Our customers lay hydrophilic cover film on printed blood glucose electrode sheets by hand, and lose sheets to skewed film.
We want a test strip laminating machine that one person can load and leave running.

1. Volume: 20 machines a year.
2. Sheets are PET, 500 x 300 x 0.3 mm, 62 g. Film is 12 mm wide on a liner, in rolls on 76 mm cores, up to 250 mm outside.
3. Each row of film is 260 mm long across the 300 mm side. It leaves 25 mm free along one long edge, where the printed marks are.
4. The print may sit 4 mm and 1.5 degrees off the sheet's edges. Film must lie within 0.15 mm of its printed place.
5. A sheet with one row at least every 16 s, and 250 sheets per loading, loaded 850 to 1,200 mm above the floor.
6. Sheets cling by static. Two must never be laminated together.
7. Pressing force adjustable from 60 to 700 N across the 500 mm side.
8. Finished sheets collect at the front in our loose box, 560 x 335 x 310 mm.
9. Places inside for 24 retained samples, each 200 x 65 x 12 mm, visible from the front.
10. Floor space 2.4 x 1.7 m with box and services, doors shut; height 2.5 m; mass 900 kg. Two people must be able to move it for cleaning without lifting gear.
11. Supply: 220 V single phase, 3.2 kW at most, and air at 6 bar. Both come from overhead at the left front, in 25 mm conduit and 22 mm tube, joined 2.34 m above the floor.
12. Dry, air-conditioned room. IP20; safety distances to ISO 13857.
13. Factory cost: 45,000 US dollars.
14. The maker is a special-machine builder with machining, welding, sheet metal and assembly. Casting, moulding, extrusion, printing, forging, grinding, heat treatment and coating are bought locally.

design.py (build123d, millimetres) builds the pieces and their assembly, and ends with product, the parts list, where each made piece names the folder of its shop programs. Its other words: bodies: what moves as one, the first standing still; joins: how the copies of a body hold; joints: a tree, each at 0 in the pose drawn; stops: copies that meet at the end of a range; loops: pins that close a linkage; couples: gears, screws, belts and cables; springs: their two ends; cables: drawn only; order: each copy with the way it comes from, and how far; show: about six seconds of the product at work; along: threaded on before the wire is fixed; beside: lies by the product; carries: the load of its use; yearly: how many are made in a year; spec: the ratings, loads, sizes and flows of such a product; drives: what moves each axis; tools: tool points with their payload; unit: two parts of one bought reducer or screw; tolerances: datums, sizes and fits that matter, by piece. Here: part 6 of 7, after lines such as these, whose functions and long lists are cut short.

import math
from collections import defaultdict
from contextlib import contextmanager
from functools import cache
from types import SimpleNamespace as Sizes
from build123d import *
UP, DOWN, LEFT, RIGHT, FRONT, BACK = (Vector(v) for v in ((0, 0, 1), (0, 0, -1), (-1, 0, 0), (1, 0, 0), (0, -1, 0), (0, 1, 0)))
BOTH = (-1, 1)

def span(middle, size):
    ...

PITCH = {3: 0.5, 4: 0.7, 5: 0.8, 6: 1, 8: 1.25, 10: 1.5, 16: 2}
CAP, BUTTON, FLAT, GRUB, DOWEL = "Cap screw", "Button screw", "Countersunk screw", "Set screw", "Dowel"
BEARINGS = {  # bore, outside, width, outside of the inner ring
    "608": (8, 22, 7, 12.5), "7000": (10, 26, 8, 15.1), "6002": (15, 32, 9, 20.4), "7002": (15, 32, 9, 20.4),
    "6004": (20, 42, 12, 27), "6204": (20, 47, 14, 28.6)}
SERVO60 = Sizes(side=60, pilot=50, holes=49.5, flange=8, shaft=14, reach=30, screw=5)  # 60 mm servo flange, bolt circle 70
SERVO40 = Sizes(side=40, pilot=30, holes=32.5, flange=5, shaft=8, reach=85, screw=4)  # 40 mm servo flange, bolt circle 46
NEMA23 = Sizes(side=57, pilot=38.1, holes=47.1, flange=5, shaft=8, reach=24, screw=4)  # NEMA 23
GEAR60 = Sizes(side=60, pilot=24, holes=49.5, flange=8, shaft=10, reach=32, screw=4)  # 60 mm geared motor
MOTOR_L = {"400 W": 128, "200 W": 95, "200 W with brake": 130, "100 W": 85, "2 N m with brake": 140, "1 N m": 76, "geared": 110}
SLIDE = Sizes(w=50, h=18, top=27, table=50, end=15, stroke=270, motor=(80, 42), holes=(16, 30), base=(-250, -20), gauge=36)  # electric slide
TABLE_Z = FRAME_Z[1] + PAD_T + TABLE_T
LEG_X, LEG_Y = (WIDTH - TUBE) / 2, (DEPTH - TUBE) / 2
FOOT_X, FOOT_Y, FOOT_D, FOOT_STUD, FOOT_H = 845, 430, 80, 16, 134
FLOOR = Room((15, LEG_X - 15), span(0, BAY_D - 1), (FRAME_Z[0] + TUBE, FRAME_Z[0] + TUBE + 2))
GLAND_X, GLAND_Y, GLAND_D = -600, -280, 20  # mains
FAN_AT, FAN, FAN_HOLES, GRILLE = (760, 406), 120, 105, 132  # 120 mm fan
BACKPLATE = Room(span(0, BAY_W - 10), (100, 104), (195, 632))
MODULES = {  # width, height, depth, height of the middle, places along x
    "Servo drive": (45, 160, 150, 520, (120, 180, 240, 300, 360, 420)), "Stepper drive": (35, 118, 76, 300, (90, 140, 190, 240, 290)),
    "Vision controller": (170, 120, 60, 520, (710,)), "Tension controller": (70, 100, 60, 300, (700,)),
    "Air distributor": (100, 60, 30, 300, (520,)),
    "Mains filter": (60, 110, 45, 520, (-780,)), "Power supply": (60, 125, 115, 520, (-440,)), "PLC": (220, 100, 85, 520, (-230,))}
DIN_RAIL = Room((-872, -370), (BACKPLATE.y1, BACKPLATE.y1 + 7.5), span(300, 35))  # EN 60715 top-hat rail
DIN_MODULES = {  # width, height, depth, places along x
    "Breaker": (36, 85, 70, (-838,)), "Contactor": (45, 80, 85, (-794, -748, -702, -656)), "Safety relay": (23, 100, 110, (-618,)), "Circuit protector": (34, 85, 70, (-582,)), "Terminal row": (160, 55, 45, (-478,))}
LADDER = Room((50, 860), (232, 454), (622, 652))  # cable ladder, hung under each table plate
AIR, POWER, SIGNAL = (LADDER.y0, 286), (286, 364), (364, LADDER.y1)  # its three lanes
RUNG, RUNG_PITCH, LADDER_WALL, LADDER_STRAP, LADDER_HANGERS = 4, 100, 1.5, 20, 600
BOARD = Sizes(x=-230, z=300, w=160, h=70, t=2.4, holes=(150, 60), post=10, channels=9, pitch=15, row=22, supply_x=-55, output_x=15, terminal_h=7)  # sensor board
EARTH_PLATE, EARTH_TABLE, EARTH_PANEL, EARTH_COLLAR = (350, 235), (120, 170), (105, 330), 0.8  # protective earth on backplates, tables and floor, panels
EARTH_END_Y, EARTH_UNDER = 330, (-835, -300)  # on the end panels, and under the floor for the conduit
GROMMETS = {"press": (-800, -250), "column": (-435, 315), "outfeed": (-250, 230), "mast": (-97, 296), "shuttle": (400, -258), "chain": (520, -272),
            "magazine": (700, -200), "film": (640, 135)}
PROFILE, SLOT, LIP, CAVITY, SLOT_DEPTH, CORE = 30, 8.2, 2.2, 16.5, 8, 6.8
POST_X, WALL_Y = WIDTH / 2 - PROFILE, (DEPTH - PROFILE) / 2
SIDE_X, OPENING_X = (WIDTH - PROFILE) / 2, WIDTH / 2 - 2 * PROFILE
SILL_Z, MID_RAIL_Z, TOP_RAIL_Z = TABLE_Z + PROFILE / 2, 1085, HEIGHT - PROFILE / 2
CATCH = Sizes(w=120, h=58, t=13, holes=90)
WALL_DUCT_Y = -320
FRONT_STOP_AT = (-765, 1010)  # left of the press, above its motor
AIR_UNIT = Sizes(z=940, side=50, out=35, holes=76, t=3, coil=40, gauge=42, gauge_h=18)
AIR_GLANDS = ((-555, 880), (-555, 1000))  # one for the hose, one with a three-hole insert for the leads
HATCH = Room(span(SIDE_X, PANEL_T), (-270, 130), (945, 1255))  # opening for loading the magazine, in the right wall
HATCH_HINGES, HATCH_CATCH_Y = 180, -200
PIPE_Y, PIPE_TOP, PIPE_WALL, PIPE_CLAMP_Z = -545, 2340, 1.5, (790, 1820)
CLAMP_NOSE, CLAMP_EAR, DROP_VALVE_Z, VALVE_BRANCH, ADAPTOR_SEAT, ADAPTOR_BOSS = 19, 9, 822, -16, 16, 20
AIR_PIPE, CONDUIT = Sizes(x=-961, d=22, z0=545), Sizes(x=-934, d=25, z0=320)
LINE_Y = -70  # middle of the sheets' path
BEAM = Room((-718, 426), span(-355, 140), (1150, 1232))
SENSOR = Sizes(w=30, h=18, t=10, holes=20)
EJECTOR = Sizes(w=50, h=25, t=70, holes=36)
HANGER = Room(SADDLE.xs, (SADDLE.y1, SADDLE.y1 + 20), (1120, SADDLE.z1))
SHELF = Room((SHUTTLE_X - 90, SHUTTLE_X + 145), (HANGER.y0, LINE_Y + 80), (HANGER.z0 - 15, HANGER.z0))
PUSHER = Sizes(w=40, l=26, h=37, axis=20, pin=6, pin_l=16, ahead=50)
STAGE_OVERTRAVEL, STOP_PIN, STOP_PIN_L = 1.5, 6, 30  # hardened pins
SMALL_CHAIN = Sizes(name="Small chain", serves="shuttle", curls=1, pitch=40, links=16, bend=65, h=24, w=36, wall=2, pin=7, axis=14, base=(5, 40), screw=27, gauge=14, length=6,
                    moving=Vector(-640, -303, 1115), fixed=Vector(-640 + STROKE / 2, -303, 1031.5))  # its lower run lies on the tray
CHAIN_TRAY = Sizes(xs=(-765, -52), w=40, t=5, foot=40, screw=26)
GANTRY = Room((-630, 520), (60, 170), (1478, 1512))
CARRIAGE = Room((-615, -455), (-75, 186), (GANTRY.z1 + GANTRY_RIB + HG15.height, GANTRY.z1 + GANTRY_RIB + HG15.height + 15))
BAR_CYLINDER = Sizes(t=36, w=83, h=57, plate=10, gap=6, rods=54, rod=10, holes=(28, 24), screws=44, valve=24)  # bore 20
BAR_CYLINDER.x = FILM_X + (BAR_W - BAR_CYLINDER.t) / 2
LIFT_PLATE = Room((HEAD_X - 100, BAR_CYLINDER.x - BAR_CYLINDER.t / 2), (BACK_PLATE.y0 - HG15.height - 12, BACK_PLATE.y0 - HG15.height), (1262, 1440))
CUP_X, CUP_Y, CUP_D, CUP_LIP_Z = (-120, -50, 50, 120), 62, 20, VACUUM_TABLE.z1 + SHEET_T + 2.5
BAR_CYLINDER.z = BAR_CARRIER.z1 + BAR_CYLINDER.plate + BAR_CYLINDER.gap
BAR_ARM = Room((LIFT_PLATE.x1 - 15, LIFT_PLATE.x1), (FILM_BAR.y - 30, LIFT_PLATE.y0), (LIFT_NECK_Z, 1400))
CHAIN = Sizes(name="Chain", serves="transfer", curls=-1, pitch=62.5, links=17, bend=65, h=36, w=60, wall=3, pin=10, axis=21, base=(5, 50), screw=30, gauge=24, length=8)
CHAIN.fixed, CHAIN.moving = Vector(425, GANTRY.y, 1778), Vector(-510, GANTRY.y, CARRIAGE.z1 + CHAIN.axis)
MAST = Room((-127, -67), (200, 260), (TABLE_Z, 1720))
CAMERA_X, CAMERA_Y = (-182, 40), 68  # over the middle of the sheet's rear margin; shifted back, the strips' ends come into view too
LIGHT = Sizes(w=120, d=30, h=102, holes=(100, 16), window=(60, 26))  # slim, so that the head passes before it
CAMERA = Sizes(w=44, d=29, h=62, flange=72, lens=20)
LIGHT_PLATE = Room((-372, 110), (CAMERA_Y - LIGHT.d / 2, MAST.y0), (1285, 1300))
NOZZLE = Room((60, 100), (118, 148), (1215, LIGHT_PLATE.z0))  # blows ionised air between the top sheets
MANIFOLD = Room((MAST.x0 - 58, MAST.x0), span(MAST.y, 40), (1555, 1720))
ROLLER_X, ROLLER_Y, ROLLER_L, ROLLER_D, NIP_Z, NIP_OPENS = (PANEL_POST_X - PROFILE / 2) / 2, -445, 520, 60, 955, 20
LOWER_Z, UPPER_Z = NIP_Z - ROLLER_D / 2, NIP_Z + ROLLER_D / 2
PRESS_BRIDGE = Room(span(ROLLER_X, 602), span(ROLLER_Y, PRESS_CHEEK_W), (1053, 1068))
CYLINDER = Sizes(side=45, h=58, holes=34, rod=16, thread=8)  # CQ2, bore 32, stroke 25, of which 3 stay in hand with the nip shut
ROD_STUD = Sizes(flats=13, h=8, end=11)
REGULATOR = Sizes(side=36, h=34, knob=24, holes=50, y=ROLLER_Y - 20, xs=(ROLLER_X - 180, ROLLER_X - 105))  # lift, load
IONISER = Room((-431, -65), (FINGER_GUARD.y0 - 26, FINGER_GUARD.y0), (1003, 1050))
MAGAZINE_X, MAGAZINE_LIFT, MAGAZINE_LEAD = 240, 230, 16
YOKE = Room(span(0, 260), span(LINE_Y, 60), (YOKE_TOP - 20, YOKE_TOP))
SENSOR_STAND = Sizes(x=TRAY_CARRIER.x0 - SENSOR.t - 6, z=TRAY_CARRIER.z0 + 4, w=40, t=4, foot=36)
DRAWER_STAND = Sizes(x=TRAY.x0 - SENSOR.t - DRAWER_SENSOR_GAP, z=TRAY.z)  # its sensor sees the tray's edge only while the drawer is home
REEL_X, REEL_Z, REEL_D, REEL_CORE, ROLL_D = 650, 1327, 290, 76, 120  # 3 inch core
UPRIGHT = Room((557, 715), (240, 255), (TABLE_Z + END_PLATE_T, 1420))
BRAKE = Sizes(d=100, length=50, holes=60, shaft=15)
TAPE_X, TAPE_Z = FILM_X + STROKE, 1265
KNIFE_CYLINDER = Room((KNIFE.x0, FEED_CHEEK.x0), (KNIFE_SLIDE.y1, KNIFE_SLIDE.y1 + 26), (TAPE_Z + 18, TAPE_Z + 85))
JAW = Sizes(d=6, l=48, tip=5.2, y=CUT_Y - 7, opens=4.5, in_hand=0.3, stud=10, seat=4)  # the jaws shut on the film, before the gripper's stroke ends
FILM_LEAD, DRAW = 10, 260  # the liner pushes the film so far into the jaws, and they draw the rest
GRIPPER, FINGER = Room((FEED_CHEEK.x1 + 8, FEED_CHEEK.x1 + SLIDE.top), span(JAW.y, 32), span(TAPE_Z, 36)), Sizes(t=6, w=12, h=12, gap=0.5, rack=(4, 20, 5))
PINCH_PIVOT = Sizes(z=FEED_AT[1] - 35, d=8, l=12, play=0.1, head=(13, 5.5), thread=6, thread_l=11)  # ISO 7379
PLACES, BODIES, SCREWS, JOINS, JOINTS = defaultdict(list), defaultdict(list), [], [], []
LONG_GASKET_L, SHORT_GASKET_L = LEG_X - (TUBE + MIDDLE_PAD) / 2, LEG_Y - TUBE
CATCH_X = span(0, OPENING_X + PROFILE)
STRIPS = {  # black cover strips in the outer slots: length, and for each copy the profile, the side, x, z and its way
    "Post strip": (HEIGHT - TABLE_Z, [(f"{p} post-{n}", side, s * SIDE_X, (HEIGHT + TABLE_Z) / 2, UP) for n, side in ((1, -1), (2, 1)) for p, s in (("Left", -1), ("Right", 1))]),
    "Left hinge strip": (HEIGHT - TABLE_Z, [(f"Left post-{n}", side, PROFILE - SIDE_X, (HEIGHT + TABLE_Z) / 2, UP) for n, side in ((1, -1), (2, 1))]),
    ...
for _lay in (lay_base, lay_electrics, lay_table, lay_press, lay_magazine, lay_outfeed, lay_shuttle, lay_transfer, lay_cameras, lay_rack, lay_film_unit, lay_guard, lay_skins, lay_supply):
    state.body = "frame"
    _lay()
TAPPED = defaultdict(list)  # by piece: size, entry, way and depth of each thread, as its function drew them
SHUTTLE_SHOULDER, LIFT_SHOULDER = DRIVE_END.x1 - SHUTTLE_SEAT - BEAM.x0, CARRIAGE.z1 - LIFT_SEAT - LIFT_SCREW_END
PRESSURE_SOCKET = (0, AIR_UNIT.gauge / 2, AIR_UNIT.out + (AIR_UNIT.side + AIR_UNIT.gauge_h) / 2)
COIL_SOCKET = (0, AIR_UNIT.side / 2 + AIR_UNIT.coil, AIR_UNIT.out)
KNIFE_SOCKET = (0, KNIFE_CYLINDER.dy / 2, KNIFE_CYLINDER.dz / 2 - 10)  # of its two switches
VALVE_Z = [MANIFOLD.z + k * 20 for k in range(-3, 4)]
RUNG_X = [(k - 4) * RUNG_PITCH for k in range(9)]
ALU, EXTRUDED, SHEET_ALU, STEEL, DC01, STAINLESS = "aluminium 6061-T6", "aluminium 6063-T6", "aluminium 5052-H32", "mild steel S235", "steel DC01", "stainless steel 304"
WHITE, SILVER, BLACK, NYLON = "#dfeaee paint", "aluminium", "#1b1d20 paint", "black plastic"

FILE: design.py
MADE = [  # material, finish, pieces
    (STEEL, WHITE, "Leg, Cross tube, Long tube, Foot plate, Floor, Backplate tab, Panel tab, Pad, Middle pad, Post foot, Beam post, Short cap, Long cap, Column, Column cap, Chain mast, Chain tray, Push stand"),
    (DC01, WHITE, "Isolator panel, Fan panel, Vent panel, Stop panel, End panel"),
    (SHEET_ALU, WHITE, "Roof"),
    (STEEL, "nickel", "Left table, Right table, Drive cheek, Idle cheek, Tie bar"),
    ("galvanised steel DX51D", "zinc steel", "Control backplate, Drive backplate"),
    (EXTRUDED, SILVER, "Left post, Right post, Middle post, Panel post, Top rail, Rear sill, Front sill, Short sill, Mid rail, Outfeed rail, Side sill, Side rail, Short hinge stile, "
     "Short meeting stile, Tall hinge stile A, Tall hinge stile B, Tall meeting stile A, Tall meeting stile B, Door rail, Door bar, Shuttle beam, Beam cover, Gantry beam"),
    ("PC", "clear", "Short pane, Lower pane, Upper pane, Side pane, Hatch pane, Hatch, Finger guard"),
    ("ABS", "#dfeaee plastic", "Blank panel, Screen panel"),
    (ALU, SILVER, "Idle end, Drive end, Shuttle stool, Saddle, Saddle bridge, Nut housing, Camera mast, Light plate, Press stool, Press bridge, Tray, Tray carrier, Yoke, Upright, Upright foot, "
     "Spindle housing, Spindle spacer, Core hub, Idler roller, Idler bar, Feed cheek, Liner spool, Film bar, Suction frame, Pipe clamp, Reel flange, "
     "Light bracket, Platform, Push arm, Tray runner, Reel washer, Bar carrier, Spool flange, Spring block"),
    (ALU, "#1b1d20 anodised aluminium", "Hanger, Shelf, Slide plate, Shift bracket, Turn bracket, Pusher, Pedestal, Table lid, Vacuum table, Drive block, Carriage, Back plate, Lift stool, Lift plate, Lift nut housing, Belt stop, "
     "Bar arm, Draw plate"),
    (SHEET_ALU, SILVER, "Drawer bed"),
    (SHEET_ALU, "#6f9cc9 anodised aluminium", "Rating plate"),
    (STAINLESS, "stainless steel", "Apron, Sensor stand, Drawer stand, Pinch arm, Turn spacer, Film jaw, Chain arm, Sensor flag, Infeed slide, Rack side, Rack slat, Rack back, Air pipe, Conduit, Guide pin, Long stud, Short stud, Feed roller"),
    ("steel C45", "chrome", "Steel roller"),
    ("steel C45", "blackened steel", "Roller core, Reel spindle, Turn fork"),
    ("phosphor bronze", "bronze", "Chock"),
    ("silicone", "#3a3d3a rubber", "Roller cover"),
    ("foam", "#3a3d3a rubber", "Bar pad"),
    ("tool steel O1", "steel", "Knife, Knife anvil, Peel edge"),
    ("spring steel", "steel", "Pinch spring"),
    ("FR4", "green", "Sensor board")]

HG, MGN = "profile rail size 15 (HGR15) with HGH15CA block", "miniature profile rail size 12 (MGN12) with MGN12C block"
SERVO_400, STAGE_MOTOR = "AC servo motor 400 W 220 V 1.27 N m 3000 rpm with absolute encoder", "AC servo motor 100 W 220 V 0.32 N m with absolute encoder and ball screw shaft 8 x 2"
BOUGHT = [  # name in the catalogue, and for each of its parts: piece, finish, material, grams
    (HG, ("Shuttle rail", "steel", "steel", 1650), ("Gantry rail", "blackened steel", "steel", 1580), ("Lift rail", "blackened steel", "steel", 290), ("Rail block", "blackened steel", "steel", 180)),
    (MGN, ("Shift rail", "steel", "steel", 98), ("Turn rail", "steel", "steel", 49), ("Small block", "steel", "steel", 34)),
    ("ball screw 20 x 20, C5, ends machined", ("Shuttle screw", "steel", "steel", 2700), ("Shuttle nut", "steel", "steel", 380)),
    ("ball screw 12 x 5, C5, end machined", ("Lift screw", "steel", "steel", 160), ("Lift nut", "steel", "steel", 130)),
    (SERVO_400, ("Shuttle motor stator", BLACK, "aluminium", 1000), ("Shuttle motor rotor", "steel", "steel", 300), ("Transfer motor stator", BLACK, "aluminium", 1000), ("Transfer motor rotor", "steel", "steel", 300)),
    ("AC servo motor 200 W 220 V 0.64 N m 3000 rpm with absolute encoder and spring-applied brake 1.3 N m 24 V", ("Lift motor stator", BLACK, "aluminium", 1150), ("Lift motor rotor", "steel", "steel", 250)),
    ("AC servo motor 200 W 220 V 0.64 N m 3000 rpm with absolute encoder", ("Press motor stator", BLACK, "aluminium", 700), ("Press motor rotor", "steel", "steel", 200)),
    (STAGE_MOTOR, ("Stage motor stator", BLACK, "aluminium", 380), ("Stage motor rotor", "steel", "steel", 110), ("Stage nut", "steel", "steel", 25)),
    ("closed-loop stepper motor NEMA 23 2 N m 24 V with encoder, spring-applied brake 2 N m and ball screw shaft 16 x 16", ("Magazine motor stator", BLACK, "steel", 1500),
     ("Magazine motor rotor", "steel", "steel", 780), ("Magazine nut", "steel", "steel", 220)),
    ("electric slide, stroke 270, with ball screw 8 x 10 and closed-loop stepper motor NEMA 17 0.45 N m 24 V with encoder", ("Slide body", BLACK, "aluminium", 1350), ("Slide table", "steel", "steel", 180)),
    ("ball-bearing drawer slide 35 x 600, travel 450, 35 kg a pair, with hold-in detent", ("Drawer rail outer", "zinc steel", "steel", 310), ("Drawer rail inner", "zinc steel", "steel", 205)),
    ("closed-loop stepper motor NEMA 23 1.2 N m 24 V with encoder", ("Feed motor stator", BLACK, "steel", 750), ("Feed motor rotor", "steel", "steel", 200)),
    ("geared torque motor 24 V 15 W 1 N m 150 rpm with encoder", ("Winder motor stator", BLACK, "aluminium", 900), ("Winder motor rotor", "steel", "steel", 200)),
    ("planetary gearbox 60 mm 5:1, round face, input with clamp hub", ("Transfer gearbox", BLACK, "steel", 750), ("Transfer gearbox input", "steel", "steel", 90), ("Transfer gearbox output", "steel", "steel", 130)),
    ("planetary gearbox 60 mm 10:1, square face, input with clamp hub", ("Press gearbox", BLACK, "steel", 850), ("Press gearbox input", "steel", "steel", 90), ("Press gearbox output", "steel", "steel", 130)),
    ("bellows coupling 12 / 14 with clamp hubs", ("Shuttle coupling", SILVER, "aluminium", 70)),
    ("bellows coupling 8 / 14 with clamp hubs", ("Lift coupling", SILVER, "aluminium", 70)),
    ("bellows coupling 14 / 14, 10 N m, with clamp hubs", ("Press coupling", SILVER, "aluminium", 100)),
    ("timing pulley HTD 5M, 24 teeth, with clamp hub 14", ("Drive pulley", SILVER, "aluminium", 80)),
    ("idler pulley HTD 5M, 24 teeth, on sealed ball bearings and an eccentric tensioning axle", ("Idler pulley", SILVER, "aluminium", 80), ("Idler axle", "steel", "steel", 45)),
    ("toothed belt HTD 5M, 25 wide, steel cord", ("Belt", "black rubber", "rubber", 290)),
    ("toothed belt clamp for HTD 5M, 25 wide", ("Belt clamp", BLACK, "aluminium", 125)),
    ("crossed roller bearing RU66", ("Cross roller outer", "steel", "steel", 380), ("Cross roller inner", "steel", "steel", 240)),
    ("precision locknut M15 x 1", ("Locknut M15", "blackened steel", "steel", 18)),
    ("precision locknut M10 x 0.75", ("Locknut M10", "blackened steel", "steel", 9)),
    ("bearing shim 32 x 28, in steps of 0.02", ("Shuttle shim", "steel", "steel", 0.7)),
    ("bearing shim 26 x 22, in steps of 0.02", ("Lift shim", "steel", "steel", 0.6)),
    ("flanged linear ball bushing LMF16L", ("Ball bushing", "steel", "steel", 210)),
    ("shaft collar 16 with clamp screw", ("Stop collar", "blackened steel", "steel", 68)),
    ("drag chain 30 x 48, pitch 62.5, with end brackets", ("Chain link", NYLON, "PA6", 30), ("Chain anchor", NYLON, "PA6", 25), ("Chain driver", NYLON, "PA6", 25)),
    ("drag chain 20 x 28, pitch 40, with end brackets", ("Small chain link", NYLON, "PA6", 9), ("Small chain anchor", NYLON, "PA6", 9), ("Small chain driver", NYLON, "PA6", 9)),
    ("hardened linear shaft 16 h6, ends tapped", ("Guide rod", "chrome", "steel", 760)),
    ("urethane buffer 16 x 15, M6", ("Buffer", "#d8b23c rubber", "rubber", 6)),
    ("magnetic powder brake 24 V 2 N m, hollow shaft with clamp hub", ("Powder brake", BLACK, "steel", 1900), ("Powder brake rotor", "steel", "steel", 110)),
    ("knurled knob M8 x 15", ("Reel knob", NYLON, "PA6", 50)),
    ("urethane pinch roller 30 x 12 on a ball bearing and stud", ("Pinch roller", "#d8b23c rubber", "rubber", 20), ("Pinch stud", "steel", "steel", 22)),
    ("shoulder screw ISO 7379, 8 x 12, M6, thread lock", ("Shoulder screw", "blackened steel", "steel", 12)),
    ("slit take-up core 50 x 14, bore 20", ("Liner core", NYLON, "ABS", 24)),
    ("silicone tube 5 x 7, cut to 20", ("Jaw sleeve", "#b8452f rubber", "silicone", 0.4)),
    ("compact air cylinder CQ2, bore 32, stroke 25, 6 bar, rod tapped M8, with throttles and switches", ("Nip cylinder", SILVER, "aluminium", 240), ("Nip cylinder rod", "chrome", "steel", 90)),
    ("double stud M8 with hexagon 13", ("Rod stud", "zinc steel", "steel", 17)),
    ("guided air cylinder, bore 20, stroke 20, 6 bar, with valve 24 V, regulator and switches", ("Bar cylinder", BLACK, "aluminium", 480), ("Bar slide", "steel", "steel", 260)),
    ("threaded stud M3 x 10 (DIN 976), thread lock", ("Jaw stud", "stainless steel", "steel", 0.5)),
    ("parallel gripper: air cylinder of bore 8 with rack and pinion, stroke 10, 6 bar, with two switches 24 V", ("Gripper", SILVER, "aluminium", 50), ("Gripper finger", "steel", "steel", 8)),
    ("ionising air nozzle 24 V 3 W with flat tip", ("Air nozzle", "#dfeaee plastic", "ABS", 110)),
    ("shim 24 x 20, in steps of 0.01", ("Knife shim", "steel", "steel", 1.8)),
    ("precision air regulator 0.1 to 7 bar with reverse flow and locking knob, tube 6", ("Nip regulator", NYLON, "aluminium", 140)),
    ("guided air slide cylinder, bore 16, stroke 10, 6 bar, with two switches 24 V", ("Knife cylinder", SILVER, "aluminium", 160), ("Knife slide", "steel", "steel", 70)),
    ("push-in air fitting M5, tube 6", ("Air fitting", "nickel", "brass", 5)),
    ("bellows suction cup 20 mm on a stem M8", ("Cup stem", "nickel", "brass", 14), ("Suction cup", "#3b6fc4 rubber", "silicone", 2)),
    ("vacuum ejector 24 V with valve and vacuum switch, 60 l/min", ("Table ejector", "#dfeaee plastic", "PA6", 120)),
    ("vacuum ejector 24 V with valve and vacuum switch, 25 l/min", ("Head ejector", NYLON, "PA6", 110)),
    ("valve manifold, seven solenoid valves 24 V 1 W", ("Valve manifold", "#8f9a86 paint", "aluminium", 750)),
    ("ball valve G1/2 with press elbow and quick coupling", ("Ball valve", "nickel", "brass", 380), ("Valve lever", "#2f6fb0 plastic", "PA6", 15)),
    ("set-screw adaptor from conduit 25 to corrugated sleeve, with earthing boss", ("Conduit adaptor", BLACK, "zinc", 65)),
    ("end bush for conduit 25", ("Conduit bush", "grey plastic", "PA6", 2)),
    ("saddle tap with lever and pipe clamp 22", ("Drop valve", NYLON, "PA6", 60)),
    ("air filter regulator G1/4 with gauge and pressure switch", ("Filter regulator", "grey plastic", "aluminium", 600)),
    ("dump valve G1/4, 24 V 2 W, with spool position switch", ("Dump valve", "grey plastic", "aluminium", 300)),
    ("air distributor block with push-in fittings, one inlet and three outlets", ("Air distributor", SILVER, "aluminium", 350)),
    ("servo drive 220 V 400 W with separate control supply, safe torque off, dynamic brake and brake output", ("Servo drive", "dark grey plastic", "ABS", 900)),
    ("closed-loop stepper drive 24 V 5 A with brake output", ("Stepper drive", NYLON, "ABS", 300)),
    ("vision controller 24 V 40 W", ("Vision controller", "dark grey paint", "aluminium", 1400)),
    ("tension controller 24 V 2 A, two channels", ("Tension controller", "grey plastic", "ABS", 300)),
    ("mains filter 250 V 16 A", ("Mains filter", "zinc steel", "steel", 450)),
    ("power supply 220 V to 24 V 20 A", ("Power supply", "zinc steel", "aluminium", 1200)),
    ("PLC 24 V with EtherCAT, 32 inputs and 24 outputs", ("PLC", "grey plastic", "ABS", 800)),
    ("circuit breaker with residual-current trip 30 mA type F, two poles, 250 V 16 A", ("Breaker", "white plastic", "PA6", 220)),
    ("contactor 25 A, three poles and a mirror contact, coil 24 V", ("Contactor", "grey plastic", "PA6", 480)),
    ("safety relay 24 V, two channels, with feedback loop", ("Safety relay", "yellow plastic", "PA6", 180)),
    ("electronic circuit protector 24 V, eight channels of 1 to 10 A", ("Circuit protector", "grey plastic", "PA6", 170)),
    ("terminal block, 30 ways, with earth terminals", ("Terminal row", "grey plastic", "PA6", 320)),
    ("top-hat rail 35 x 7.5", ("DIN rail", "zinc steel", "steel", 146)),
    ("cable ladder 220 x 30 with two dividers and hangers, 810 long", ("Cable ladder", "zinc steel", "steel", 1500)),
    ("slotted wiring duct 40 x 55, 1194 long", ("Wall duct", "#8d989b plastic", "PVC", 450)),
    ("hexagon spacer M3 x 10, male and female", ("Board post", "brass", "brass", 2)),
    ("cable gland M20 x 1.5", ("Bulkhead gland", NYLON, "PA6", 12)),
    ("gland locknut M20 x 1.5", ("Gland nut", NYLON, "PA6", 3)),
    ("rubber cable entry 50 with collar and sponge insert", ("Grommet", "black rubber", "rubber", 24)),
    (f"EPDM sponge strip 15 x 15, self-adhesive, {LONG_GASKET_L:g} long", ("Long gasket", "black rubber", "foam", 26)),
    (f"EPDM sponge strip 15 x 15, self-adhesive, {SHORT_GASKET_L:g} long", ("Short gasket", "black rubber", "foam", 14)),
    ("photoelectric sensor 24 V, PNP, with background suppression (limit, home, drawer and sheet switch)", ("Sensor", NYLON, "ABS", 15)),
    ("laser distance sensor 24 V, PNP, resolving 0.03", ("Height sensor", NYLON, "ABS", 20)),
    ("coaxial LED light 24 V 8 W", ("Camera light", "#aab4ae paint", "aluminium", 380)),
    ("GigE camera 24 V 3 W with lens", ("Camera", "#27506e paint", "aluminium", 180)),
    ("ioniser bar 24 V 6 W", ("Ioniser", "#dfeaee plastic", "ABS", 420)),
    ("ring terminal M4 for the protective earth", ("Earth lug", "brass", "brass", 3)),
    ("earthing weld stud M4 x 8 with wide flange", ("Earth stud", "steel", "steel", 2)),
    ("hexagon weld nut M16", ("Weld nut", "steel", "steel", 30)),
    ("main switch 250 V 25 A, lockable, on its bracket", ("Isolator", "#8d989b plastic", "PA6", 450), ("Isolator dial", "#d9a520 plastic", "PA6", 15), ("Isolator knob", "#a3171c plastic", "PA6", 35)),
    ("fan 120 x 38, 24 V 6 W", ("Fan", NYLON, "PBT", 260)),
    ("fan filter grille 120", ("Fan grille", NYLON, "ABS", 60)),
    ("touch screen 10 inch 24 V 12 W", ("Touch screen", "dark grey plastic", "ABS", 1000)),
    ("emergency stop button 22 mm, two contacts 24 V", ("Stop button", "red plastic", "PA6", 60), ("Stop button collar", "yellow plastic", "PA6", 5)),
    ("push button 22 mm, one contact 24 V", ("Reset button", "#2f6fb0 plastic", "PA6", 35)),
    ("push button ring nut M22 x 1", ("Stop button nut", NYLON, "PA6", 3)),
    ("signal tower 50 mm 24 V 5 W, three lamps", ("Beacon", "white plastic", "ABS", 170), ("Green lamp", "#35d6a0 plastic", "PC", 45), ("Amber lamp", "#c08a1e plastic", "PC", 45), ("Red lamp", "#9c1f35 plastic", "PC", 45)),
    ("profile hinge 48 x 48 with friction and a stop at 110 degrees", ("Hinge leaf", NYLON, "zinc", 35), ("Hinge post leaf", NYLON, "zinc", 40)),
    ("pull handle 110", ("Door handle", NYLON, "PA6", 70)),
    ("magnetic door catch with two coded safety switches 24 V", ("Door catch", NYLON, "PA6", 90)),
    ("coded magnet striker for the door catch", ("Door striker", NYLON, "PA6", 8)),
    ("slot nut M5 for slot 8", ("Slot nut", "zinc steel", "steel", 4)),
    ("levelling foot M16, pad 80", ("Levelling foot", "chrome", "steel", 520)),
    ("swivel castor 75, 300 kg", ("Castor plate", "zinc steel", "steel", 380), ("Castor wheel", NYLON, "PA6", 420)),
    ("O-ring cord 3 mm NBR, joined", ("Table seal", "black rubber", "rubber NBR", 13)),
    *[(f"slot cover strip 8, {STRIPS[piece][0]:g} long", (piece, NYLON, "PVC", round(STRIPS[piece][0] * 0.018))) for piece in STRIPS],
    ("stacking crate 540 x 380 x 305", ("Crate", "#0b5fd3 plastic", "PP", 2300)),
    ("storage box 50 l with latches", ("Box", "clear", "PP", 1500), ("Box latch", NYLON, "PP", 35)),
    ("electrode sheet 500 x 300", ("Sheet", "#e6efe8 plastic", "PET", 62)),
    ("thirty electrode sheets 500 x 300", ("Sheet stack", "#e6efe8 plastic", "PET", 1860)),
    ("roll of hydrophilic film on liner, 12 wide", ("Film roll", "#cfd8d2 plastic", "PET", 100))]
PROPS = ("Crate", "Box", "Box latch", "Sheet", "Sheet stack", "Film roll")
ISO = {CAP: "ISO4762", BUTTON: "ISO7380", FLAT: "ISO10642", GRUB: "ISO4026"}
OWN_THREADS = {  # male or not, diameter, pitch, from and to along z
    "Levelling foot": (True, 16, 2, FOOT_H, 44), "Bulkhead gland": (True, GLAND_D, 1.5, 0, -12), "Gland nut": (False, GLAND_D, 1.5, 0, 6), "Board post": (True, 3, 0.5, 0, -5),
    "Rod stud": (True, CYLINDER.thread, 1.25, 0, -ROD_STUD.end, ROD_STUD.h, ROD_STUD.h + ROD_STUD.end), "Air fitting": (True, 5, 0.8, 0, -4), "Buffer": (True, 6, 1, 0, -8),
    "Cup stem": (True, 8, 1.25, 0, 12), "Reel knob": (True, 8, 1.25, 0, -15), "Pinch stud": (True, 6, 1, 0, -8), "Shoulder screw": (True, PINCH_PIVOT.thread, 1, 0, -PINCH_PIVOT.thread_l), "Beacon": (True, 16, 2, 0, -22),
    "Jaw stud": (True, 3, 0.5, -JAW.seat, JAW.stud - JAW.seat), "Weld nut": (False, FOOT_STUD, 2, 0, 13), "Earth stud": (True, 4, 0.7, EARTH_COLLAR, 8), "Reset button": (True, 22, 1, 0, -45),
    "Stop button": (True, 22, 1, 0, -45), "Stop button nut": (False, 22, 1, 0, 6), "Locknut M15": (False, 15, 1, 0, 8), "Locknut M10": (False, 10, 0.75, 0, 7),
    "Shuttle screw": (True, 15, 1, SHUTTLE_SHOULDER + 17, SHUTTLE_SHOULDER + 28), "Lift screw": (True, 10, 0.75, LIFT_SHOULDER + 15, LIFT_SHOULDER + 25)}


def folder(piece):
    return piece.lower().replace(" ", "_")


def threads(piece):
    listed = [{"male": False, "d": d, "pitch": PITCH[d], "from": list(p), "to": list(p + way * depth)} for d, p, way, depth in TAPPED[piece]]
    if piece in OWN_THREADS:
        male, d, pitch, *ends = OWN_THREADS[piece]
        listed += [{"male": male, "d": d, "pitch": pitch, "from": [0, 0, z0], "to": [0, 0, z1]} for z0, z1 in zip(ends[::2], ends[1::2])]
    return {"threads": listed} if listed else {}


def piece_list():
    pieces = {piece: {"folder": folder(piece), "material": material, "finish": finish} for material, finish, names in MADE for piece in names.split(", ")}
    for name, *parts in BOUGHT:
        for piece, finish, material, grams in parts:
            pieces[piece] = {"bought": name, "finish": finish, "material": material, "grams": grams, **threads(piece), **({"prop": True} if piece in PROPS else {})}
    for s in SCREWS:
        if s.kind == DOWEL:
            pieces[s.name] = {"bought": f"ISO2338 {s.size}x{s.length}"}
        elif s.kind:
            pieces[s.name] = {"bought": f"{ISO[s.kind]} M{s.size}x{s.length}", "finish": "blackened steel" if s.kind in (CAP, GRUB) else "stainless steel"}
    pieces[f"{DOWEL} {STOP_PIN}x{STOP_PIN_L}"] = {"bought": f"hardened dowel pin ISO 8734, {STOP_PIN} m6 x {STOP_PIN_L}", "finish": "steel", "material": "steel", "grams": 6.6}
    for number, (inside, outside, width, _) in BEARINGS.items():
        for which in ("outer", "inner"):
            angular = {"bought": f"angular contact ball bearing {number}, {inside} x {outside} x {width}", "material": "steel", "finish": "steel", "grams": round(width * (outside if which == "outer" else inside) / 14)}
            pieces[f"Bearing {number} {which}"] = angular if number[0] == "7" else {"bought": f"BEARING {number}"}
    return {**pieces, "Nut M16": {"bought": "ISO4032 M16"}, "Nut M4": {"bought": "ISO4032 M4"}, "Nut M5": {"bought": "ISO4032 M5"}, "Turn pin": {"bought": f"ISO2338 {PUSHER.pin}x{PUSHER.pin_l}"}}


def placed(piece, shape):
    return [place * shape for place in PLACES[piece]]


# ================================================================ cables and hoses
CABLES, FILLED = [], defaultdict(int)
LEAD, HOSE, PALE, EARTH = "black rubber", "black plastic", "white plastic", "#7fae2e plastic"
LANE_PITCH, UNDER_TABLE, BEHIND_PRESS = {AIR: 9, POWER: 10, SIGNAL: 7}, 690, -392.5
LAID = defaultdict(list)


def port(piece, point, way, copy=1, stand=30):
    """A plug's mouth and the corner that lies straight before it, from a point and a way in the piece."""
    place = PLACES[piece][copy - 1]
    return [(place * Pos(Vector(point) + way * t)).position for t in (0, stand)]


def path(d, *legs):
    """A cable's points from legs (body, corners). Corners are rounded; from one leg to the next it hangs free."""
    points = []
    for body, corners in legs:
        p = [Vector(c) for c in corners]
        p = [b for a, b in zip([None, *p], p) if a is None or (b - a).length > 0.5]
        ways = [(b - a).normalized() for a, b in zip(p, p[1:])]
        marks = [(p[0], ways[0])]
        for k in range(1, len(p) - 1):
            room = min((p[k] - p[k - 1]).length * (0.95 if k == 1 else 0.48), (p[k + 1] - p[k]).length * (0.95 if k == len(p) - 2 else 0.48))
            cut = min(room, 4.5 * d * math.tan(math.radians(ways[k - 1].get_angle(ways[k])) / 2))
            if cut > 0.5:
                marks += [(p[k] - ways[k - 1] * cut, ways[k - 1]), (p[k] + ways[k] * cut, ways[k])]
        points += [[body, [round(v, 1) for v in at], [round(v, 3) for v in way]] for at, way in (*marks, (p[-1], ways[-1]))]
    return points


def cable(d, finish, *corners, moving=()):
    CABLES.append({"d": d, "finish": finish, "through": path(d, *moving, *[("frame", corners)] * bool(corners))})


def socket(module, k=0, upper=False, dx=0):
    """A plug on the face of a module in the cabinet."""
    if module in DIN_MODULES:
        _, h, d, xs = DIN_MODULES[module]
        return Vector(xs[k] + dx, DIN_RAIL.y1 + d - 20, DIN_RAIL.z + (h / 4 + 11) * (1 if upper else -1))
    _, h, d, z, xs = MODULES[module]
    return Vector(xs[k] + dx, BACKPLATE.y1 + d + 10, z + (h / 2 - 20) * (1 if upper else -1))


def board_terminal(x, row):
    return Vector(BOARD.x - x, BACKPLATE.y1 + BOARD.post + BOARD.t + BOARD.terminal_h, BOARD.z + row * BOARD.row)


def channel_x(k):
    return (k - (BOARD.channels - 1) / 2) * BOARD.pitch


def lane(kind, x0, x1):
    """The y and z of the lowest track in its lane of the cable ladders that is free between two places."""
    pitch, (x0, x1) = LANE_PITCH[kind], sorted((x0, x1))
    across = int((kind[1] - kind[0] - 2 * LADDER_WALL) // pitch)
    k = next(k for k in range(99) if all(b < x0 or x1 < a for a, b in LAID[kind, k]))
    LAID[kind, k].append((x0, x1))
    return sum(kind) / 2 + (k % across - (across - 1) / 2) * pitch, LADDER.z0 + RUNG + (k // across + 0.55) * pitch


def down_to(target, y, z, coming):
    """Off the ladder between two rungs, and down to a plug."""
    rungs = [s * LADDER.x + x for s in BOTH for x in RUNG_X]
    x = next(x for step in range(0, 99, 4) for x in (target.X + step, target.X - step) if all(not -8 < (rung - x) * coming < 24 for rung in rungs))
    return [(x, y, z), (x, y, target.Z), target]


def to_socket(start, target, kind=SIGNAL):
    """From under the table into its lane of the ladder, along that, and down to a plug."""
    coming = math.copysign(1, start.X - target.X)
    y, z = lane(kind, start.X, target.X)
    leaving = down_to(target, y, z, coming)
    if abs(start.X - target.X) < 110:
        past_lift = [(start.X, 0, UNDER_TABLE)] * (start.Y < LINE_Y and abs(target.X - MAGAZINE_X) < YOKE.dx)  # straight back, clear of the magazine's rod and collar
        return [(start.X, start.Y, UNDER_TABLE + 15), *past_lift, (leaving[0][0], y, UNDER_TABLE - 25), *leaving[1:]]
    over = [(start.X, start.Y, UNDER_TABLE), (start.X, y, UNDER_TABLE - 10)] if abs(start.Y - y) > 60 else [(start.X, start.Y, UNDER_TABLE + 15)]
    return [*over, (start.X - coming * 45, y, z), *leaving]


def drop(grommet, z):
    """The next free place in a grommet, at a height above it."""
    k = FILLED[grommet] = FILLED[grommet] + 1
    r, turn = 4.3 * math.sqrt(k - 0.5), math.radians(137.5 * k)
    return Vector(GROMMETS[grommet][0] + r * math.cos(turn), GROMMETS[grommet][1] + r * math.sin(turn), z)


def home(grommet, z, target, kind=SIGNAL):
    start = drop(grommet, z)
    return [start, *to_socket(start, target, kind)]


def between(a, b, kind):
    """Neighbours are joined by a short loop, the others by way of the ladder."""
    if abs(a.X - b.X) < 110:
        y = max(a.Y, b.Y) + 40
        return [a, (a.X, y, a.Z), (b.X, y, b.Z), b]
    coming, (y, z) = math.copysign(1, a.X - b.X), lane(kind, a.X, b.X)
    return [*down_to(a, y, z, -coming)[::-1], *down_to(b, y, z, coming)]


def link(d, finish, a, b, kind=SIGNAL):
    cable(d, finish, *between(a, b, kind))


def motor_plug(motor_name, size, length, k, copy=1, side=1, stand=35):
    return port(f"{motor_name} motor stator", (side * (size.side / 2 + 10), 0, (-length / 2, 12 - length)[k]), RIGHT * side, copy, stand)


def wire_supply():
    inlet, outlet = Vector(GLAND_X, GLAND_Y, FLOOR.z0), port("Isolator", (20, 0, -70), DOWN, stand=50)
    sweep_in = [(CONDUIT.x, PIPE_Y, 235), (-770, PIPE_Y, 66), (inlet.X, -450, 66), (inlet.X, inlet.Y, 66)]
    cable(11, LEAD, (CONDUIT.x, PIPE_Y, PIPE_TOP), *sweep_in, inlet + UP * 259, *port("Isolator", (-20, 0, -70), DOWN, stand=60)[::-1])
    cable(22, HOSE, (CONDUIT.x, PIPE_Y, CONDUIT.z0), *sweep_in[:2], (-690, -500, 66))  # corrugated sleeve
    cable(9, LEAD, *outlet, *to_socket(outlet[1], socket("Breaker", upper=True), POWER))
    link(9, LEAD, socket("Breaker"), socket("Mains filter"), POWER)
    link(9, LEAD, socket("Mains filter", upper=True, dx=-12), socket("Contactor", 0, True), POWER)
    link(9, LEAD, socket("Contactor", 0), socket("Contactor", 1, True), POWER)
    link(7, LEAD, socket("Mains filter", upper=True, dx=12), socket("Power supply", upper=True), POWER)
    servos, steppers = (range(len(MODULES[drive][4])) for drive in ("Servo drive", "Stepper drive"))
    for d, finish, source, dx, dz, kind in ((7, LEAD, socket("Contactor", 1), -10, 5, POWER), (5, LEAD, socket("Mains filter", upper=True), -10, -6, POWER),  # motor and control supply
                                            (5, PALE, socket("PLC", upper=True), 10, 5, SIGNAL), (4, "yellow plastic", socket("Safety relay", upper=True, dx=7), 10, -6, SIGNAL)):  # bus, safe torque off
        plugs = [socket("Servo drive", k, True, dx) + UP * dz for k in servos]
        link(d + 2 * (d == 7), finish, source, plugs[0] + LEFT * 3.5, kind)
        for a, b in zip(plugs, plugs[1:]):
            link(d, finish, a + RIGHT * 3.5, b + LEFT * 3.5)
    link(7, LEAD, socket("Power supply"), socket("Circuit protector", upper=True), POWER)
    link(9, LEAD, socket("Circuit protector"), socket("Terminal row", upper=True, dx=70) + UP * 3, POWER)
    for k, target in enumerate((socket("PLC", dx=-22), socket("Contactor", 2, True), socket("Vision controller", upper=True), socket("Safety relay", upper=True), board_terminal(BOARD.supply_x, -1))):
        link(5, LEAD, socket("Terminal row", upper=True, dx=-60 + 16 * k), target)
    link(6, LEAD, socket("Contactor", 2), socket("Contactor", 3, True), POWER)
    switched = [socket("Contactor", 3), *[socket("Stepper drive", k, True) + UP * 5 for k in steppers], socket("Tension controller", upper=True)]
    bus = [socket("PLC", upper=True, dx=-24), *[socket("Stepper drive", k, True) + DOWN * 5 for k in steppers]]
    for d, finish, plugs, kind in ((6, LEAD, switched, POWER), (5, PALE, bus, SIGNAL)):
        for a, b in zip(plugs, plugs[1:]):
            link(d, finish, a + RIGHT * 4, b + LEFT * 4, kind)
    for dx, target in ((12, socket("Vision controller", 0, True, 20)), (24, socket("Tension controller", 0, True, 20))):
        link(5, PALE, socket("PLC", upper=True, dx=dx), target)
    link(6, PALE, board_terminal(BOARD.output_x, -1), socket("PLC", dx=-8))
    for k in range(len(DIN_MODULES["Contactor"][3])):  # coil and mirror contact
        link(4, LEAD, socket("Safety relay", upper=True, dx=-7) + UP * 4.5 * (k - 1.5), socket("Contactor", k, dx=15))
    fan = port("Fan", (-FAN / 2, 0, 30), LEFT)
    cable(4, LEAD, *fan, fan[1] + Vector(0, 80, 60), *to_socket(fan[1] + BACK * 80, socket("Terminal row", dx=60)))
    stop = port("Stop button", (0, 0, -45), DOWN, 3, 20)
    cable(5, LEAD, *stop, stop[1] + DOWN * 50, *between(Vector(stop[1].X, LADDER.y1 - 20, stop[1].Z - 50), socket("Safety relay", dx=7), SIGNAL))


def wire_earth():
    terminals = (socket("Terminal row", dx=dx) for dx in range(-74, 40, 7))
    link(4, EARTH, socket("Mains filter", dx=18), next(terminals), POWER)
    incoming = port("Isolator", (0, -25, -70), DOWN, stand=40)  # the supply's earth core, from its terminal beside the main switch
    cable(5, EARTH, *incoming, *to_socket(incoming[1], next(terminals), POWER))
    lugs = [(place, port("Earth lug", (0, 20, 3), BACK, k + 1, 16)) for k, place in enumerate(PLACES["Earth lug"])]
    (_, under), (_, conduit) = lugs.pop(1), lugs.pop()
    cable(4, EARTH, *conduit, (-900, PIPE_Y + 8, 215), (-800, PIPE_Y + 8, 80), (EARTH_UNDER[0], -460, 80), under[1] + Vector(0, 0, -77), *under[::-1])
    for place, earth in lugs:
        out = place.z_axis.direction
        clear = earth[1] + out * (90 if abs(earth[1].Y) > LEG_Y or abs(earth[1].X) > LEG_X else 30)
        if clear.Y < 0 or out.Z < -0.5:
            cable(4, EARTH, *earth, clear, *to_socket(clear, next(terminals), POWER)[out.Z < -0.5:])
        else:
            cable(4, EARTH, *earth, *between(clear, next(terminals), POWER))


def wire_air_supply():
    """Under the cabinet to the service unit on the far side, and from there to the distributor."""
    valve, out_y = port("Ball valve", (-120, 0, VALVE_BRANCH), LEFT, stand=75), PIPE_Y + 2
    units = (("Filter regulator", 1), ("Dump valve", 1), ("Dump valve", 2))
    side = lambda unit, s, stand: port(unit[0], (-s * AIR_UNIT.side / 2, 0, AIR_UNIT.out), LEFT * s, unit[1], stand)
    inlet = side(units[0], -1, 60)
    cable(12, HOSE, *valve, (-1135, -560, 425), (-960, -572, 392), (-870, -560, 320), (-790, out_y, 200), (-640, out_y, 180), (-540, out_y, 268), (-430, out_y, 268), (-380, out_y, 70),
          (-380, inlet[1].Y, 70), (-380, inlet[1].Y, 190), (inlet[1].X, inlet[1].Y, 620), *inlet[::-1])
    for a, b in zip(units, units[1:]):
        cable(10, HOSE, side(a, 1, 0)[0], side(b, -1, 0)[0])
    (x, hose_z), (_, lead_z), outer, inner = *AIR_GLANDS, WALL_Y + 110, WALL_Y - 130
    cable(10, HOSE, *side(units[2], 1, 44), (x, outer, AIR_UNIT.z), (x, outer, hose_z), (x, inner, hose_z), *home("column", 850, socket("Air distributor", upper=True), AIR))
    targets = (socket("PLC", dx=-24) + DOWN * 7, *(socket("Safety relay", dx=dx) + UP * 7 for dx in (0, 7)))  # pressure switch; coil and spool switch of each valve
    for k, ((piece, copy), target) in enumerate(zip(units, targets)):
        plug = port(piece, COIL_SOCKET if k else PRESSURE_SOCKET, BACK, copy, (80, 35, 25)[k])
        hole = Vector(x, 0, lead_z) + (UP * 3).rotate(Axis.Y, -120 * k)
        cable(4.5, LEAD, *plug, (hole.X, outer - 8 * k, plug[1].Z), hole + BACK * (outer - 8 * k), hole + BACK * inner, *home("column", 850, target))


def wire_motors():
    for k, (d, kind) in enumerate(((7, POWER), (6, SIGNAL))):  # power, encoder
        drive, stepper = lambda n: socket("Servo drive", n, dx=-9 + 18 * k), lambda n: socket("Stepper drive", n, dx=-7 + 14 * k)
        plug = motor_plug("Shuttle", SERVO60, MOTOR_L["400 W"], k, stand=26)
        sleeve = [(500, BEAM.y, 1118), (390, BEAM.y, 1118), (390, BEAM.y, 900)]
        cable(d, LEAD, *plug, (plug[1].X, plug[1].Y, 1118), *[Vector(p) + Vector(0, 8 * k - 4, 0) for p in sleeve], *home("shuttle", 820, drive(0), kind))
        plug = motor_plug("Transfer", SERVO60, MOTOR_L["400 W"], k)
        cable(d, LEAD, *plug, (plug[1].X, GROMMETS["column"][1], plug[1].Z), *home("column", plug[1].Z, drive(1), kind))
        plug = motor_plug("Press", SERVO60, MOTOR_L["200 W"], k)
        cable(d, LEAD, *plug, *home("press", LOWER_Z, drive(5), kind))
        plug = motor_plug("Magazine", NEMA23, MOTOR_L["2 N m with brake"], k, stand=20)
        arch = [(450, -200, 800), (610, -200, 885)]
        cable(d - 1, LEAD, *plug, (plug[1].X + 12, -130, plug[1].Z), *[Vector(p) + Vector(0, 8 * k - 4, 0) for p in arch], *home("magazine", 850, stepper(0), kind))
        plug = motor_plug("Magazine", NEMA23, MOTOR_L["2 N m with brake"], k, 2, stand=25)
        cable(d - 1, LEAD, *plug, *home("outfeed", plug[1].Z, stepper(2), kind))
        plug = motor_plug("Feed", NEMA23, MOTOR_L["1 N m"], k, side=-1, stand=25)
        cable(d - 1, LEAD, *plug, (plug[1].X + 10, plug[1].Y, 1150), *home("film", 1110, stepper(1), kind))
        plug = motor_plug("Winder", GEAR60, MOTOR_L["geared"], k, side=-1, stand=20)
        cable(5, LEAD, *plug, (plug[1].X, plug[1].Y, 1030), *home("film", 960, socket("Tension controller", dx=-20 + 14 * k), kind))
    cable(26, HOSE, *sleeve, (396, -272, 840))  # corrugated sleeves
    cable(24, HOSE, (500, -200, 826), arch[1], (700, -200, 850), (700, -200, 790))
    brake = [Vector(REEL_X + BRAKE.d / 2 + t, UPRIGHT.y0 - BRAKE.length / 2, REEL_Z) for t in (0, 30)]
    cable(5, LEAD, *brake, (brake[1].X, 120, 1280), (brake[1].X, 120, 1020), *home("film", 940, socket("Tension controller", dx=15), POWER))
    slide = lambda n: port("Slide body", (SLIDE.table / 2 + SLIDE.end + SLIDE.motor[0] - 15, 0, SLIDE.motor[1]), UP, n, 90 if n == 2 else 30)
    cable(7, LEAD, *slide(1), (slide(1)[1].X, 295, slide(1)[1].Z), (slide(1)[1].X, 295, 820), *home("column", 820, socket("Stepper drive", 3), POWER))
    cable(7, LEAD, *slide(2), (slide(2)[1].X, 115, 1240), (slide(2)[1].X, 115, 1020), *home("film", 930, socket("Stepper drive", 4), POWER))


def through_chain(chain, y, z=0):
    """The legs of a lead from the moving end of a drag chain to its fixed end."""
    piece = f"{chain.name} link"
    return [(f"{piece.lower()} {k}" if k else "frame", [(PLACES[piece][k] * Pos(x - chain.pitch / 2, y, z)).position for x in span(0, chain.pitch / 3)]) for k in range(chain.links, -1, -1)]


def wire_head():
    """Through the drag chain, forward and down its sleeve."""
    sleeve_x, sleeve_y = GROMMETS["chain"]
    ejector = lambda n, y, stand: port("Head ejector", (-EJECTOR.w / 2, 0, y), LEFT, n, stand)
    tails = [(7, LEAD, socket("Servo drive", 2, dx=-9), POWER), (6, LEAD, socket("Servo drive", 2, dx=9), SIGNAL), (5, LEAD, socket("PLC", dx=6), SIGNAL), (6, HOSE, socket("Air distributor", dx=-18), AIR)]
    for k, (d, finish, target, kind) in enumerate(tails):
        y = (k - 1.5) * 10
        mouth = [CHAIN.moving + Vector(x, y, 0) for x in (100 + 8 * k, 20)]
        if k < 2:
            plug = motor_plug("Lift", SERVO60, MOTOR_L["200 W with brake"], k, stand=41 + 8 * k)
            legs = [("transfer", [*plug, (plug[1].X, plug[1].Y, CHAIN.moving.Z), *mouth])]
        else:
            plug, front = ejector(1, 25 * k - 30, 30 + 8 * k), CARRIAGE.y0 - 4 - 8 * k
            legs = [("head lift", [*plug, plug[1] + UP * 40]), ("transfer", [(plug[1].X, front, 1540), (plug[1].X, front, CHAIN.moving.Z), (mouth[0].X, front, CHAIN.moving.Z), *mouth])]
            upper = ejector(2, 25 * k - 30, 14)
            cable(4, finish, moving=[("head lift", [*upper, upper[1] + DOWN * 40, plug[1] + UP * 25])])
            valve, ahead = port("Bar cylinder", (0, 32 * k - 80, BAR_CYLINDER.h + BAR_CYLINDER.valve), UP, stand=6 + 10 * k), LIFT_PLATE.y0 - EJECTOR.t - 8 * k
            cable(4, finish, moving=[("head lift", [*valve, (BAR_ARM.x + 18, ahead - 14, valve[1].Z), (plug[1].X, ahead - 14, valve[1].Z), plug[1] + UP * 25])])
        legs += through_chain(CHAIN, y)
        dx, dy = (k % 2 - 0.5) * 9, (k // 2 - 0.5) * 9
        cable(d, finish, CHAIN.fixed + Vector(10, y, 0), (sleeve_x + dx, GANTRY.y + y, CHAIN.fixed.Z), (sleeve_x + dx, sleeve_y + dy, 1750), *to_socket(Vector(sleeve_x + dx, sleeve_y + dy), target, kind), moving=legs)
    cable(28, HOSE, (sleeve_x, 70, 1775), (sleeve_x, sleeve_y, 1750), (sleeve_x, sleeve_y, TABLE_Z + 10))
    vacuum = port("Head ejector", (0, 0, EJECTOR.t + 5), UP, 1, 22)
    for k in range(2 * len(CUP_X)):
        barb = port("Cup stem", (0, 0, 22), UP, k + 1, 14)
        cable(4, HOSE, moving=[("head lift", [*barb, (barb[1].X, vacuum[1].Y - 10, barb[1].Z), (vacuum[1].X, vacuum[1].Y - 10, barb[1].Z + 8), *vacuum[::-1]])])
    vacuum, barb = port("Head ejector", (0, 0, EJECTOR.t + 5), UP, 2, 63), port("Air fitting", (0, 0, 16), UP, 2, 20)
    cable(6, HOSE, moving=[("film bar", barb), ("head lift", [(BAR_ARM.x0 - 30, vacuum[1].Y, vacuum[1].Z), *vacuum[::-1]])])

def wire_table():
    """Over the shelf, round the hanger and through the small drag chain."""
    chain, low = SMALL_CHAIN, SHELF.z1 + 7
    leads = [(5, LEAD, motor_plug("Stage", SERVO40, MOTOR_L["100 W"], k, n, stand=30 - 8 * k), socket("Servo drive", 2 + n, dx=-9 + 18 * k)) for n in (1, 2) for k in range(2)]
    leads += [(d, finish, port("Table ejector", (EJECTOR.w / 2, 0, z), RIGHT, stand=stand), target) for d, finish, z, stand, target in ((5, LEAD, 20, 88, socket("PLC", dx=14)), (6, HOSE, 35, 81, socket("Air distributor")))]
    for k, (d, finish, plug, target) in enumerate(leads):
        x, (y, z) = HANGER.x1 + 43 - 7 * k, (8 * (k // 2 - 1), 8 * (k % 2) - 4)
        mouth = [(x, HANGER.y0 - 8, low), (x, chain.moving.Y + y, chain.moving.Z - z), chain.moving + Vector(15, y, -z)]
        behind = HANGER.y1 + 40 - 7 * (k % 2)
        if k < 2:
            legs = [("shuttle", [*plug, (plug[1].X, behind, plug[1].Z), (x, behind - 10, low), *mouth])]
        elif k < 4:
            legs = [("table shift", [*plug, plug[1] + DOWN * 20]), ("shuttle", [(SHELF.x0 - 10, behind, low), (x, behind, low), *mouth])]
        else:
            legs = [("shuttle", [*plug, (x, HANGER.y + 4, plug[1].Z), (x, HANGER.y + 4, low), *mouth])]
        down = (CHAIN_TRAY.xs[1] + 24 + z, chain.fixed.Y + y)
        cable(d, finish, chain.fixed + Vector(10, y, z), (*down, chain.fixed.Z + z), (*down, 800), *home("shuttle", 800, target, AIR if finish == HOSE else POWER if k in (0, 2) else SIGNAL), moving=legs + through_chain(chain, y, z))
    top, nipple, gap = port("Table ejector", (0, 0, EJECTOR.t + 5), UP), port("Air fitting", (0, 0, 16), UP, 1, 28), HANGER.y1 + 8
    cable(6, HOSE, moving=[("shuttle", [*top, (top[1].X, gap, top[1].Z), (top[1].X, gap, 1140), (-520, gap, 1140), (-405, gap + 6, 1140), (-405, -180, 1140)]), ("table turn", [nipple[1] + FRONT * 70, *nipple[::-1]])])


def wire_sensors():
    tied, behind = GANTRY.y1 + SENSOR.t / 2, LIGHT_PLATE.y1 + 3  # the leads are tied along beams and plates, and down column and mast
    routes = [("Sensor", 1, [(ROLLER_X - 50, BEHIND_PRESS, PRESS_BRIDGE.z0 - SENSOR.t / 2), (ROLLER_X - 80, BEHIND_PRESS, 1060), (-790, BEHIND_PRESS, 1060)], "press", 1060),
              ("Sensor", 5, [(-720, -280, 1185), (-790, -280, 1185)], "press", 1150), ("Sensor", 6, [(-590, -280, 1175), (-780, -280, 1175)], "press", 1140),
              ("Sensor", 7, [(472, -278, 1222), (472, -278, 1060)], "shuttle", 1000), ("Sensor", 8, [(-578, tied, 1484), (-490, tied, 1484), (-490, 300, 1484)], "column", 1484),
              ("Sensor", 9, [(-475, tied, 1484), (-481, 300, 1484)], "column", 1470), ("Sensor", 10, [(348, tied, 1484), (MAST.x1 + 4, tied, 1484), (MAST.x1 + 4, 285, 1484)], "mast", 1470),
              ("Height sensor", 1, [(-381, behind + 2, 1292), (MAST.x0 - 4, behind, 1292), (MAST.x0 - 4, 285, 1292)], "mast", 1280),
              ("Height sensor", 2, [(119, behind + 2, 1292), (MAST.x1 + 4, behind, 1292), (MAST.x1 + 4, 285, 1292)], "mast", 1280),
              ("Sensor", 2, [(MAGAZINE_X + SENSOR_STAND.x, -40, 760), (MAGAZINE_X + SENSOR_STAND.x, 140, 760), (-200, 140, 760), (-215, 190, 800)], "outfeed", 800),
              ("Sensor", 4, [(ROLLER_X + SENSOR_STAND.x, -40, 760), (ROLLER_X + SENSOR_STAND.x, 140, 760), (-300, 140, 760), (-285, 190, 800)], "outfeed", 800),
              ("Sensor", 3, [(DRAWER_STAND.x + SENSOR.t / 2, -40, 760), (DRAWER_STAND.x + SENSOR.t / 2, 132, 760), (-210, 132, 760), (-225, 190, 800)], "outfeed", 800)]
    for k, (piece, copy, corners, grommet, z) in enumerate(routes):
        target = board_terminal(channel_x(k), 1) if k < BOARD.channels else socket("PLC", dx=6 * k - 36) + DOWN * 7
        cable(3.5, LEAD, *port(piece, (SENSOR.w / 2, 0, SENSOR.t / 2), RIGHT, copy, 15), *corners, *home(grommet, z, target))
    nozzle = [Vector(NOZZLE.x, NOZZLE.y1 + t, NOZZLE.z + 12) for t in (0, 150)]
    cable(4, LEAD, *nozzle, *home("mast", nozzle[1].Z, socket("Terminal row", dx=70)))
    for k in range(2):
        for piece, y, z, dx in (("Camera", CAMERA.d / 2, 40, -22), ("Camera light", LIGHT.d / 2, 50, 8)):
            plug = port(piece, (0, y, z), BACK, k + 1, GROMMETS["mast"][1] - CAMERA_Y - y)
            cable(5, LEAD, *plug, *home("mast", plug[1].Z, socket("Vision controller", dx=dx + 14 * k)))
    ioniser = port("Ioniser", (-IONISER.dx / 2, 0, 4), LEFT)
    cable(5, PALE, *ioniser, (-520, IONISER.y, 1004), (-616, IONISER.y - 6, 998), (-616, -475, 998), (-640, BEHIND_PRESS, 1020), (-790, BEHIND_PRESS, 1020), *home("press", 1020, socket("Terminal row", dx=50)))
    for piece, d, target in (("Touch screen", 6, socket("PLC", dx=22)), ("Stop button", 5, socket("Safety relay")), ("Reset button", 4, socket("Safety relay") + DOWN * 7)):
        cable(d, LEAD, *port(piece, (0, 0, -45), DOWN, stand=70), *home("column" if piece == "Touch screen" else "outfeed", 850, target))
    duct = lambda k: [(-825, WALL_DUCT_Y + 8 * k, 1918), (-885, WALL_DUCT_Y + 8 * k, 1918), (-885, WALL_DUCT_Y + 8 * k, 784), (-830, WALL_DUCT_Y + 8 * k, 784)]
    cable(5, LEAD, *port("Beacon", (0, 0, -22), DOWN, stand=25), *duct(-1), *home("press", 790, socket("PLC", dx=-15) + UP * 7))
    x, z, top = HATCH.x0 - CATCH.t / 2, HATCH.z1 + PROFILE / 2 - 8, TOP_RAIL_Z - 8
    front = (PROFILE + CATCH.t) / 2 - WALL_Y
    cable(4, LEAD, (x, HATCH_CATCH_Y - CATCH.w / 2, z), (x, front + 30, z), (SIDE_X - 24, front + 30, top - 30), (SIDE_X - 50, front, top), (CATCH_X[1] + CATCH.w / 2, front, top))
    for k, side in enumerate(BOTH):  # the door switches of each side lie in series
        y, z = side * (WALL_Y - (PROFILE + CATCH.t) / 2), TOP_RAIL_Z - 8
        cable(4, LEAD, (CATCH_X[1] - CATCH.w / 2, y, z), (CATCH_X[0] + CATCH.w / 2, y, z))
        cable(4, LEAD, (CATCH_X[0] - CATCH.w / 2, y, z), (-790, y, z), (-790, WALL_DUCT_Y + 60 * side, 1918), *duct(k), *home("press", 795 + 8 * k, socket("Safety relay", dx=-7) + UP * (6 * k - 3)))


def wire_air():
    back = lambda z: [Vector(MANIFOLD.x, MANIFOLD.y1 + t, z) for t in (0, 40)]
    cable(8, HOSE, *back(VALVE_Z[0]), *home("mast", VALVE_Z[0], socket("Air distributor", dx=18), AIR))
    cable(6, LEAD, *back(VALVE_Z[-1]), *home("mast", VALVE_Z[-1], socket("PLC") + UP * 7))
    throttle = lambda n, z, stand: port("Nip cylinder", (0, CYLINDER.side / 2 + 14, z), BACK, n, stand)
    knife = lambda x: [Vector(x, KNIFE_CYLINDER.y, KNIFE_CYLINDER.z1 + t) for t in (0, x - 490)]
    regulator = lambda n, x, stand: port("Nip regulator", (x, REGULATOR.side / 2 + 10, 12), BACK, n, stand)
    inlets = [regulator(n, -8, BEHIND_PRESS - REGULATOR.y - REGULATOR.side / 2 - 10) for n in (1, 2)]
    users = [([*inlet, inlet[1] + DOWN * (34 + 9 * k), (-790, BEHIND_PRESS, inlet[1].Z - 34 - 9 * k)], "press") for k, inlet in enumerate(inlets)]
    users = [(corners, grommet, ()) for corners, grommet in users]
    users += [([*knife(x), (700 + x - 520, KNIFE_CYLINDER.y, knife(x)[1].Z), (700 + x - 520, 112, 1240), (700, 112, 1000)], "film", ()) for x in (520, 533)]
    for k, z in enumerate(span(TAPE_Z, 16)):  # the gripper's hoses swing in a loop
        mouth = [(GRIPPER.x + 3, GRIPPER.y0 - t, z) for t in (0, 25)]
        users.append(([(760 + 8 * k, JAW.y - DRAW / 2, 1300), (760 + 8 * k, 112, 1300), (760 + 8 * k, 112, 1000)], "film", [("draw", [*mouth, (620, GRIPPER.y0 - 25, z)])]))
    to_valve = lambda k, y: [(MANIFOLD.x0 - 45 - 7 * k, MANIFOLD.y + 30, y), (MANIFOLD.x0 - 45 - 7 * k, MANIFOLD.y, VALVE_Z[k]), (MANIFOLD.x0 - 18, MANIFOLD.y, VALVE_Z[k])]
    for k, (corners, grommet, moving) in enumerate(users):
        up, down = drop(grommet, min(Vector(corners[-1]).Z, 920) if grommet == "film" else Vector(corners[-1]).Z), drop("mast", 1500 - 8 * k)
        (y, z), back_x = lane(AIR, up.X, down.X), math.copysign(45, down.X - up.X)
        cable(4 if moving else 6, HOSE, *corners, up, (up.X, up.Y, UNDER_TABLE), (up.X, y, UNDER_TABLE - 10), (up.X + back_x, y, z), (down.X, y, z), (down.X, down.Y, UNDER_TABLE + 15), down, *to_valve(k, down.Z + 20), moving=moving)
    blow = [Vector(NOZZLE.x, NOZZLE.y1 + t, NOZZLE.z - 12) for t in (0, 125)]
    cable(6, HOSE, *blow, (MANIFOLD.x0 - 90, blow[1].Y, blow[1].Z), *to_valve(len(users), 1500))
    for k, z in enumerate((12, CYLINDER.h - 12)):  # each regulator feeds one end of both cylinders
        cable(6, HOSE, *throttle(2, z, 30), *throttle(1, z, 30)[::-1])
        outlet, tee = regulator(k + 1, 8, 22), throttle(1, z, 30)[1]
        cable(6, HOSE, *outlet, (outlet[1].X, outlet[1].Y + 12 * k, tee.Z), (outlet[1].X, tee.Y, tee.Z))


def wire_cylinder_switches():
    """Both end switches of a cylinder share a lead to the PLC: it knows the nip shut, the knife up and the jaws open."""
    inputs = (socket("PLC", dx=dx) + DOWN * 7 for dx in range(-18, 6, 6))
    for n in (1, 2):
        plug = port("Nip cylinder", (0, CYLINDER.side / 2 + 1, CYLINDER.h / 2), BACK, n, BEHIND_PRESS - ROLLER_Y - CYLINDER.side / 2 + 4 * n - 9)
        cable(3.5, LEAD, *plug, (-790, plug[1].Y, plug[1].Z), *home("press", plug[1].Z, next(inputs)))
    plug = port("Knife cylinder", KNIFE_SOCKET, BACK, stand=22)
    cable(3.5, LEAD, *plug, (plug[1].X, plug[1].Y, 1375), (690, plug[1].Y, 1375), (690, 122, 1240), (690, 122, 1000), *home("film", 920, next(inputs)))
    plug = port("Gripper", (3, -GRIPPER.dy / 2, 0), FRONT, stand=25)
    cable(3.5, LEAD, (776, JAW.y - DRAW / 2, 1300), (776, 112, 1300), (776, 112, 1000), *home("film", 920, next(inputs)), moving=[("draw", [*plug, (620, plug[1].Y, TAPE_Z)])])


def wire_front_stop():
    z = FRONT_STOP_AT[1]
    cable(5, LEAD, *port("Stop button", (0, 0, -45), DOWN, 2), (-830, -237, z), *home("press", z, socket("Safety relay", dx=7) + DOWN * 7))
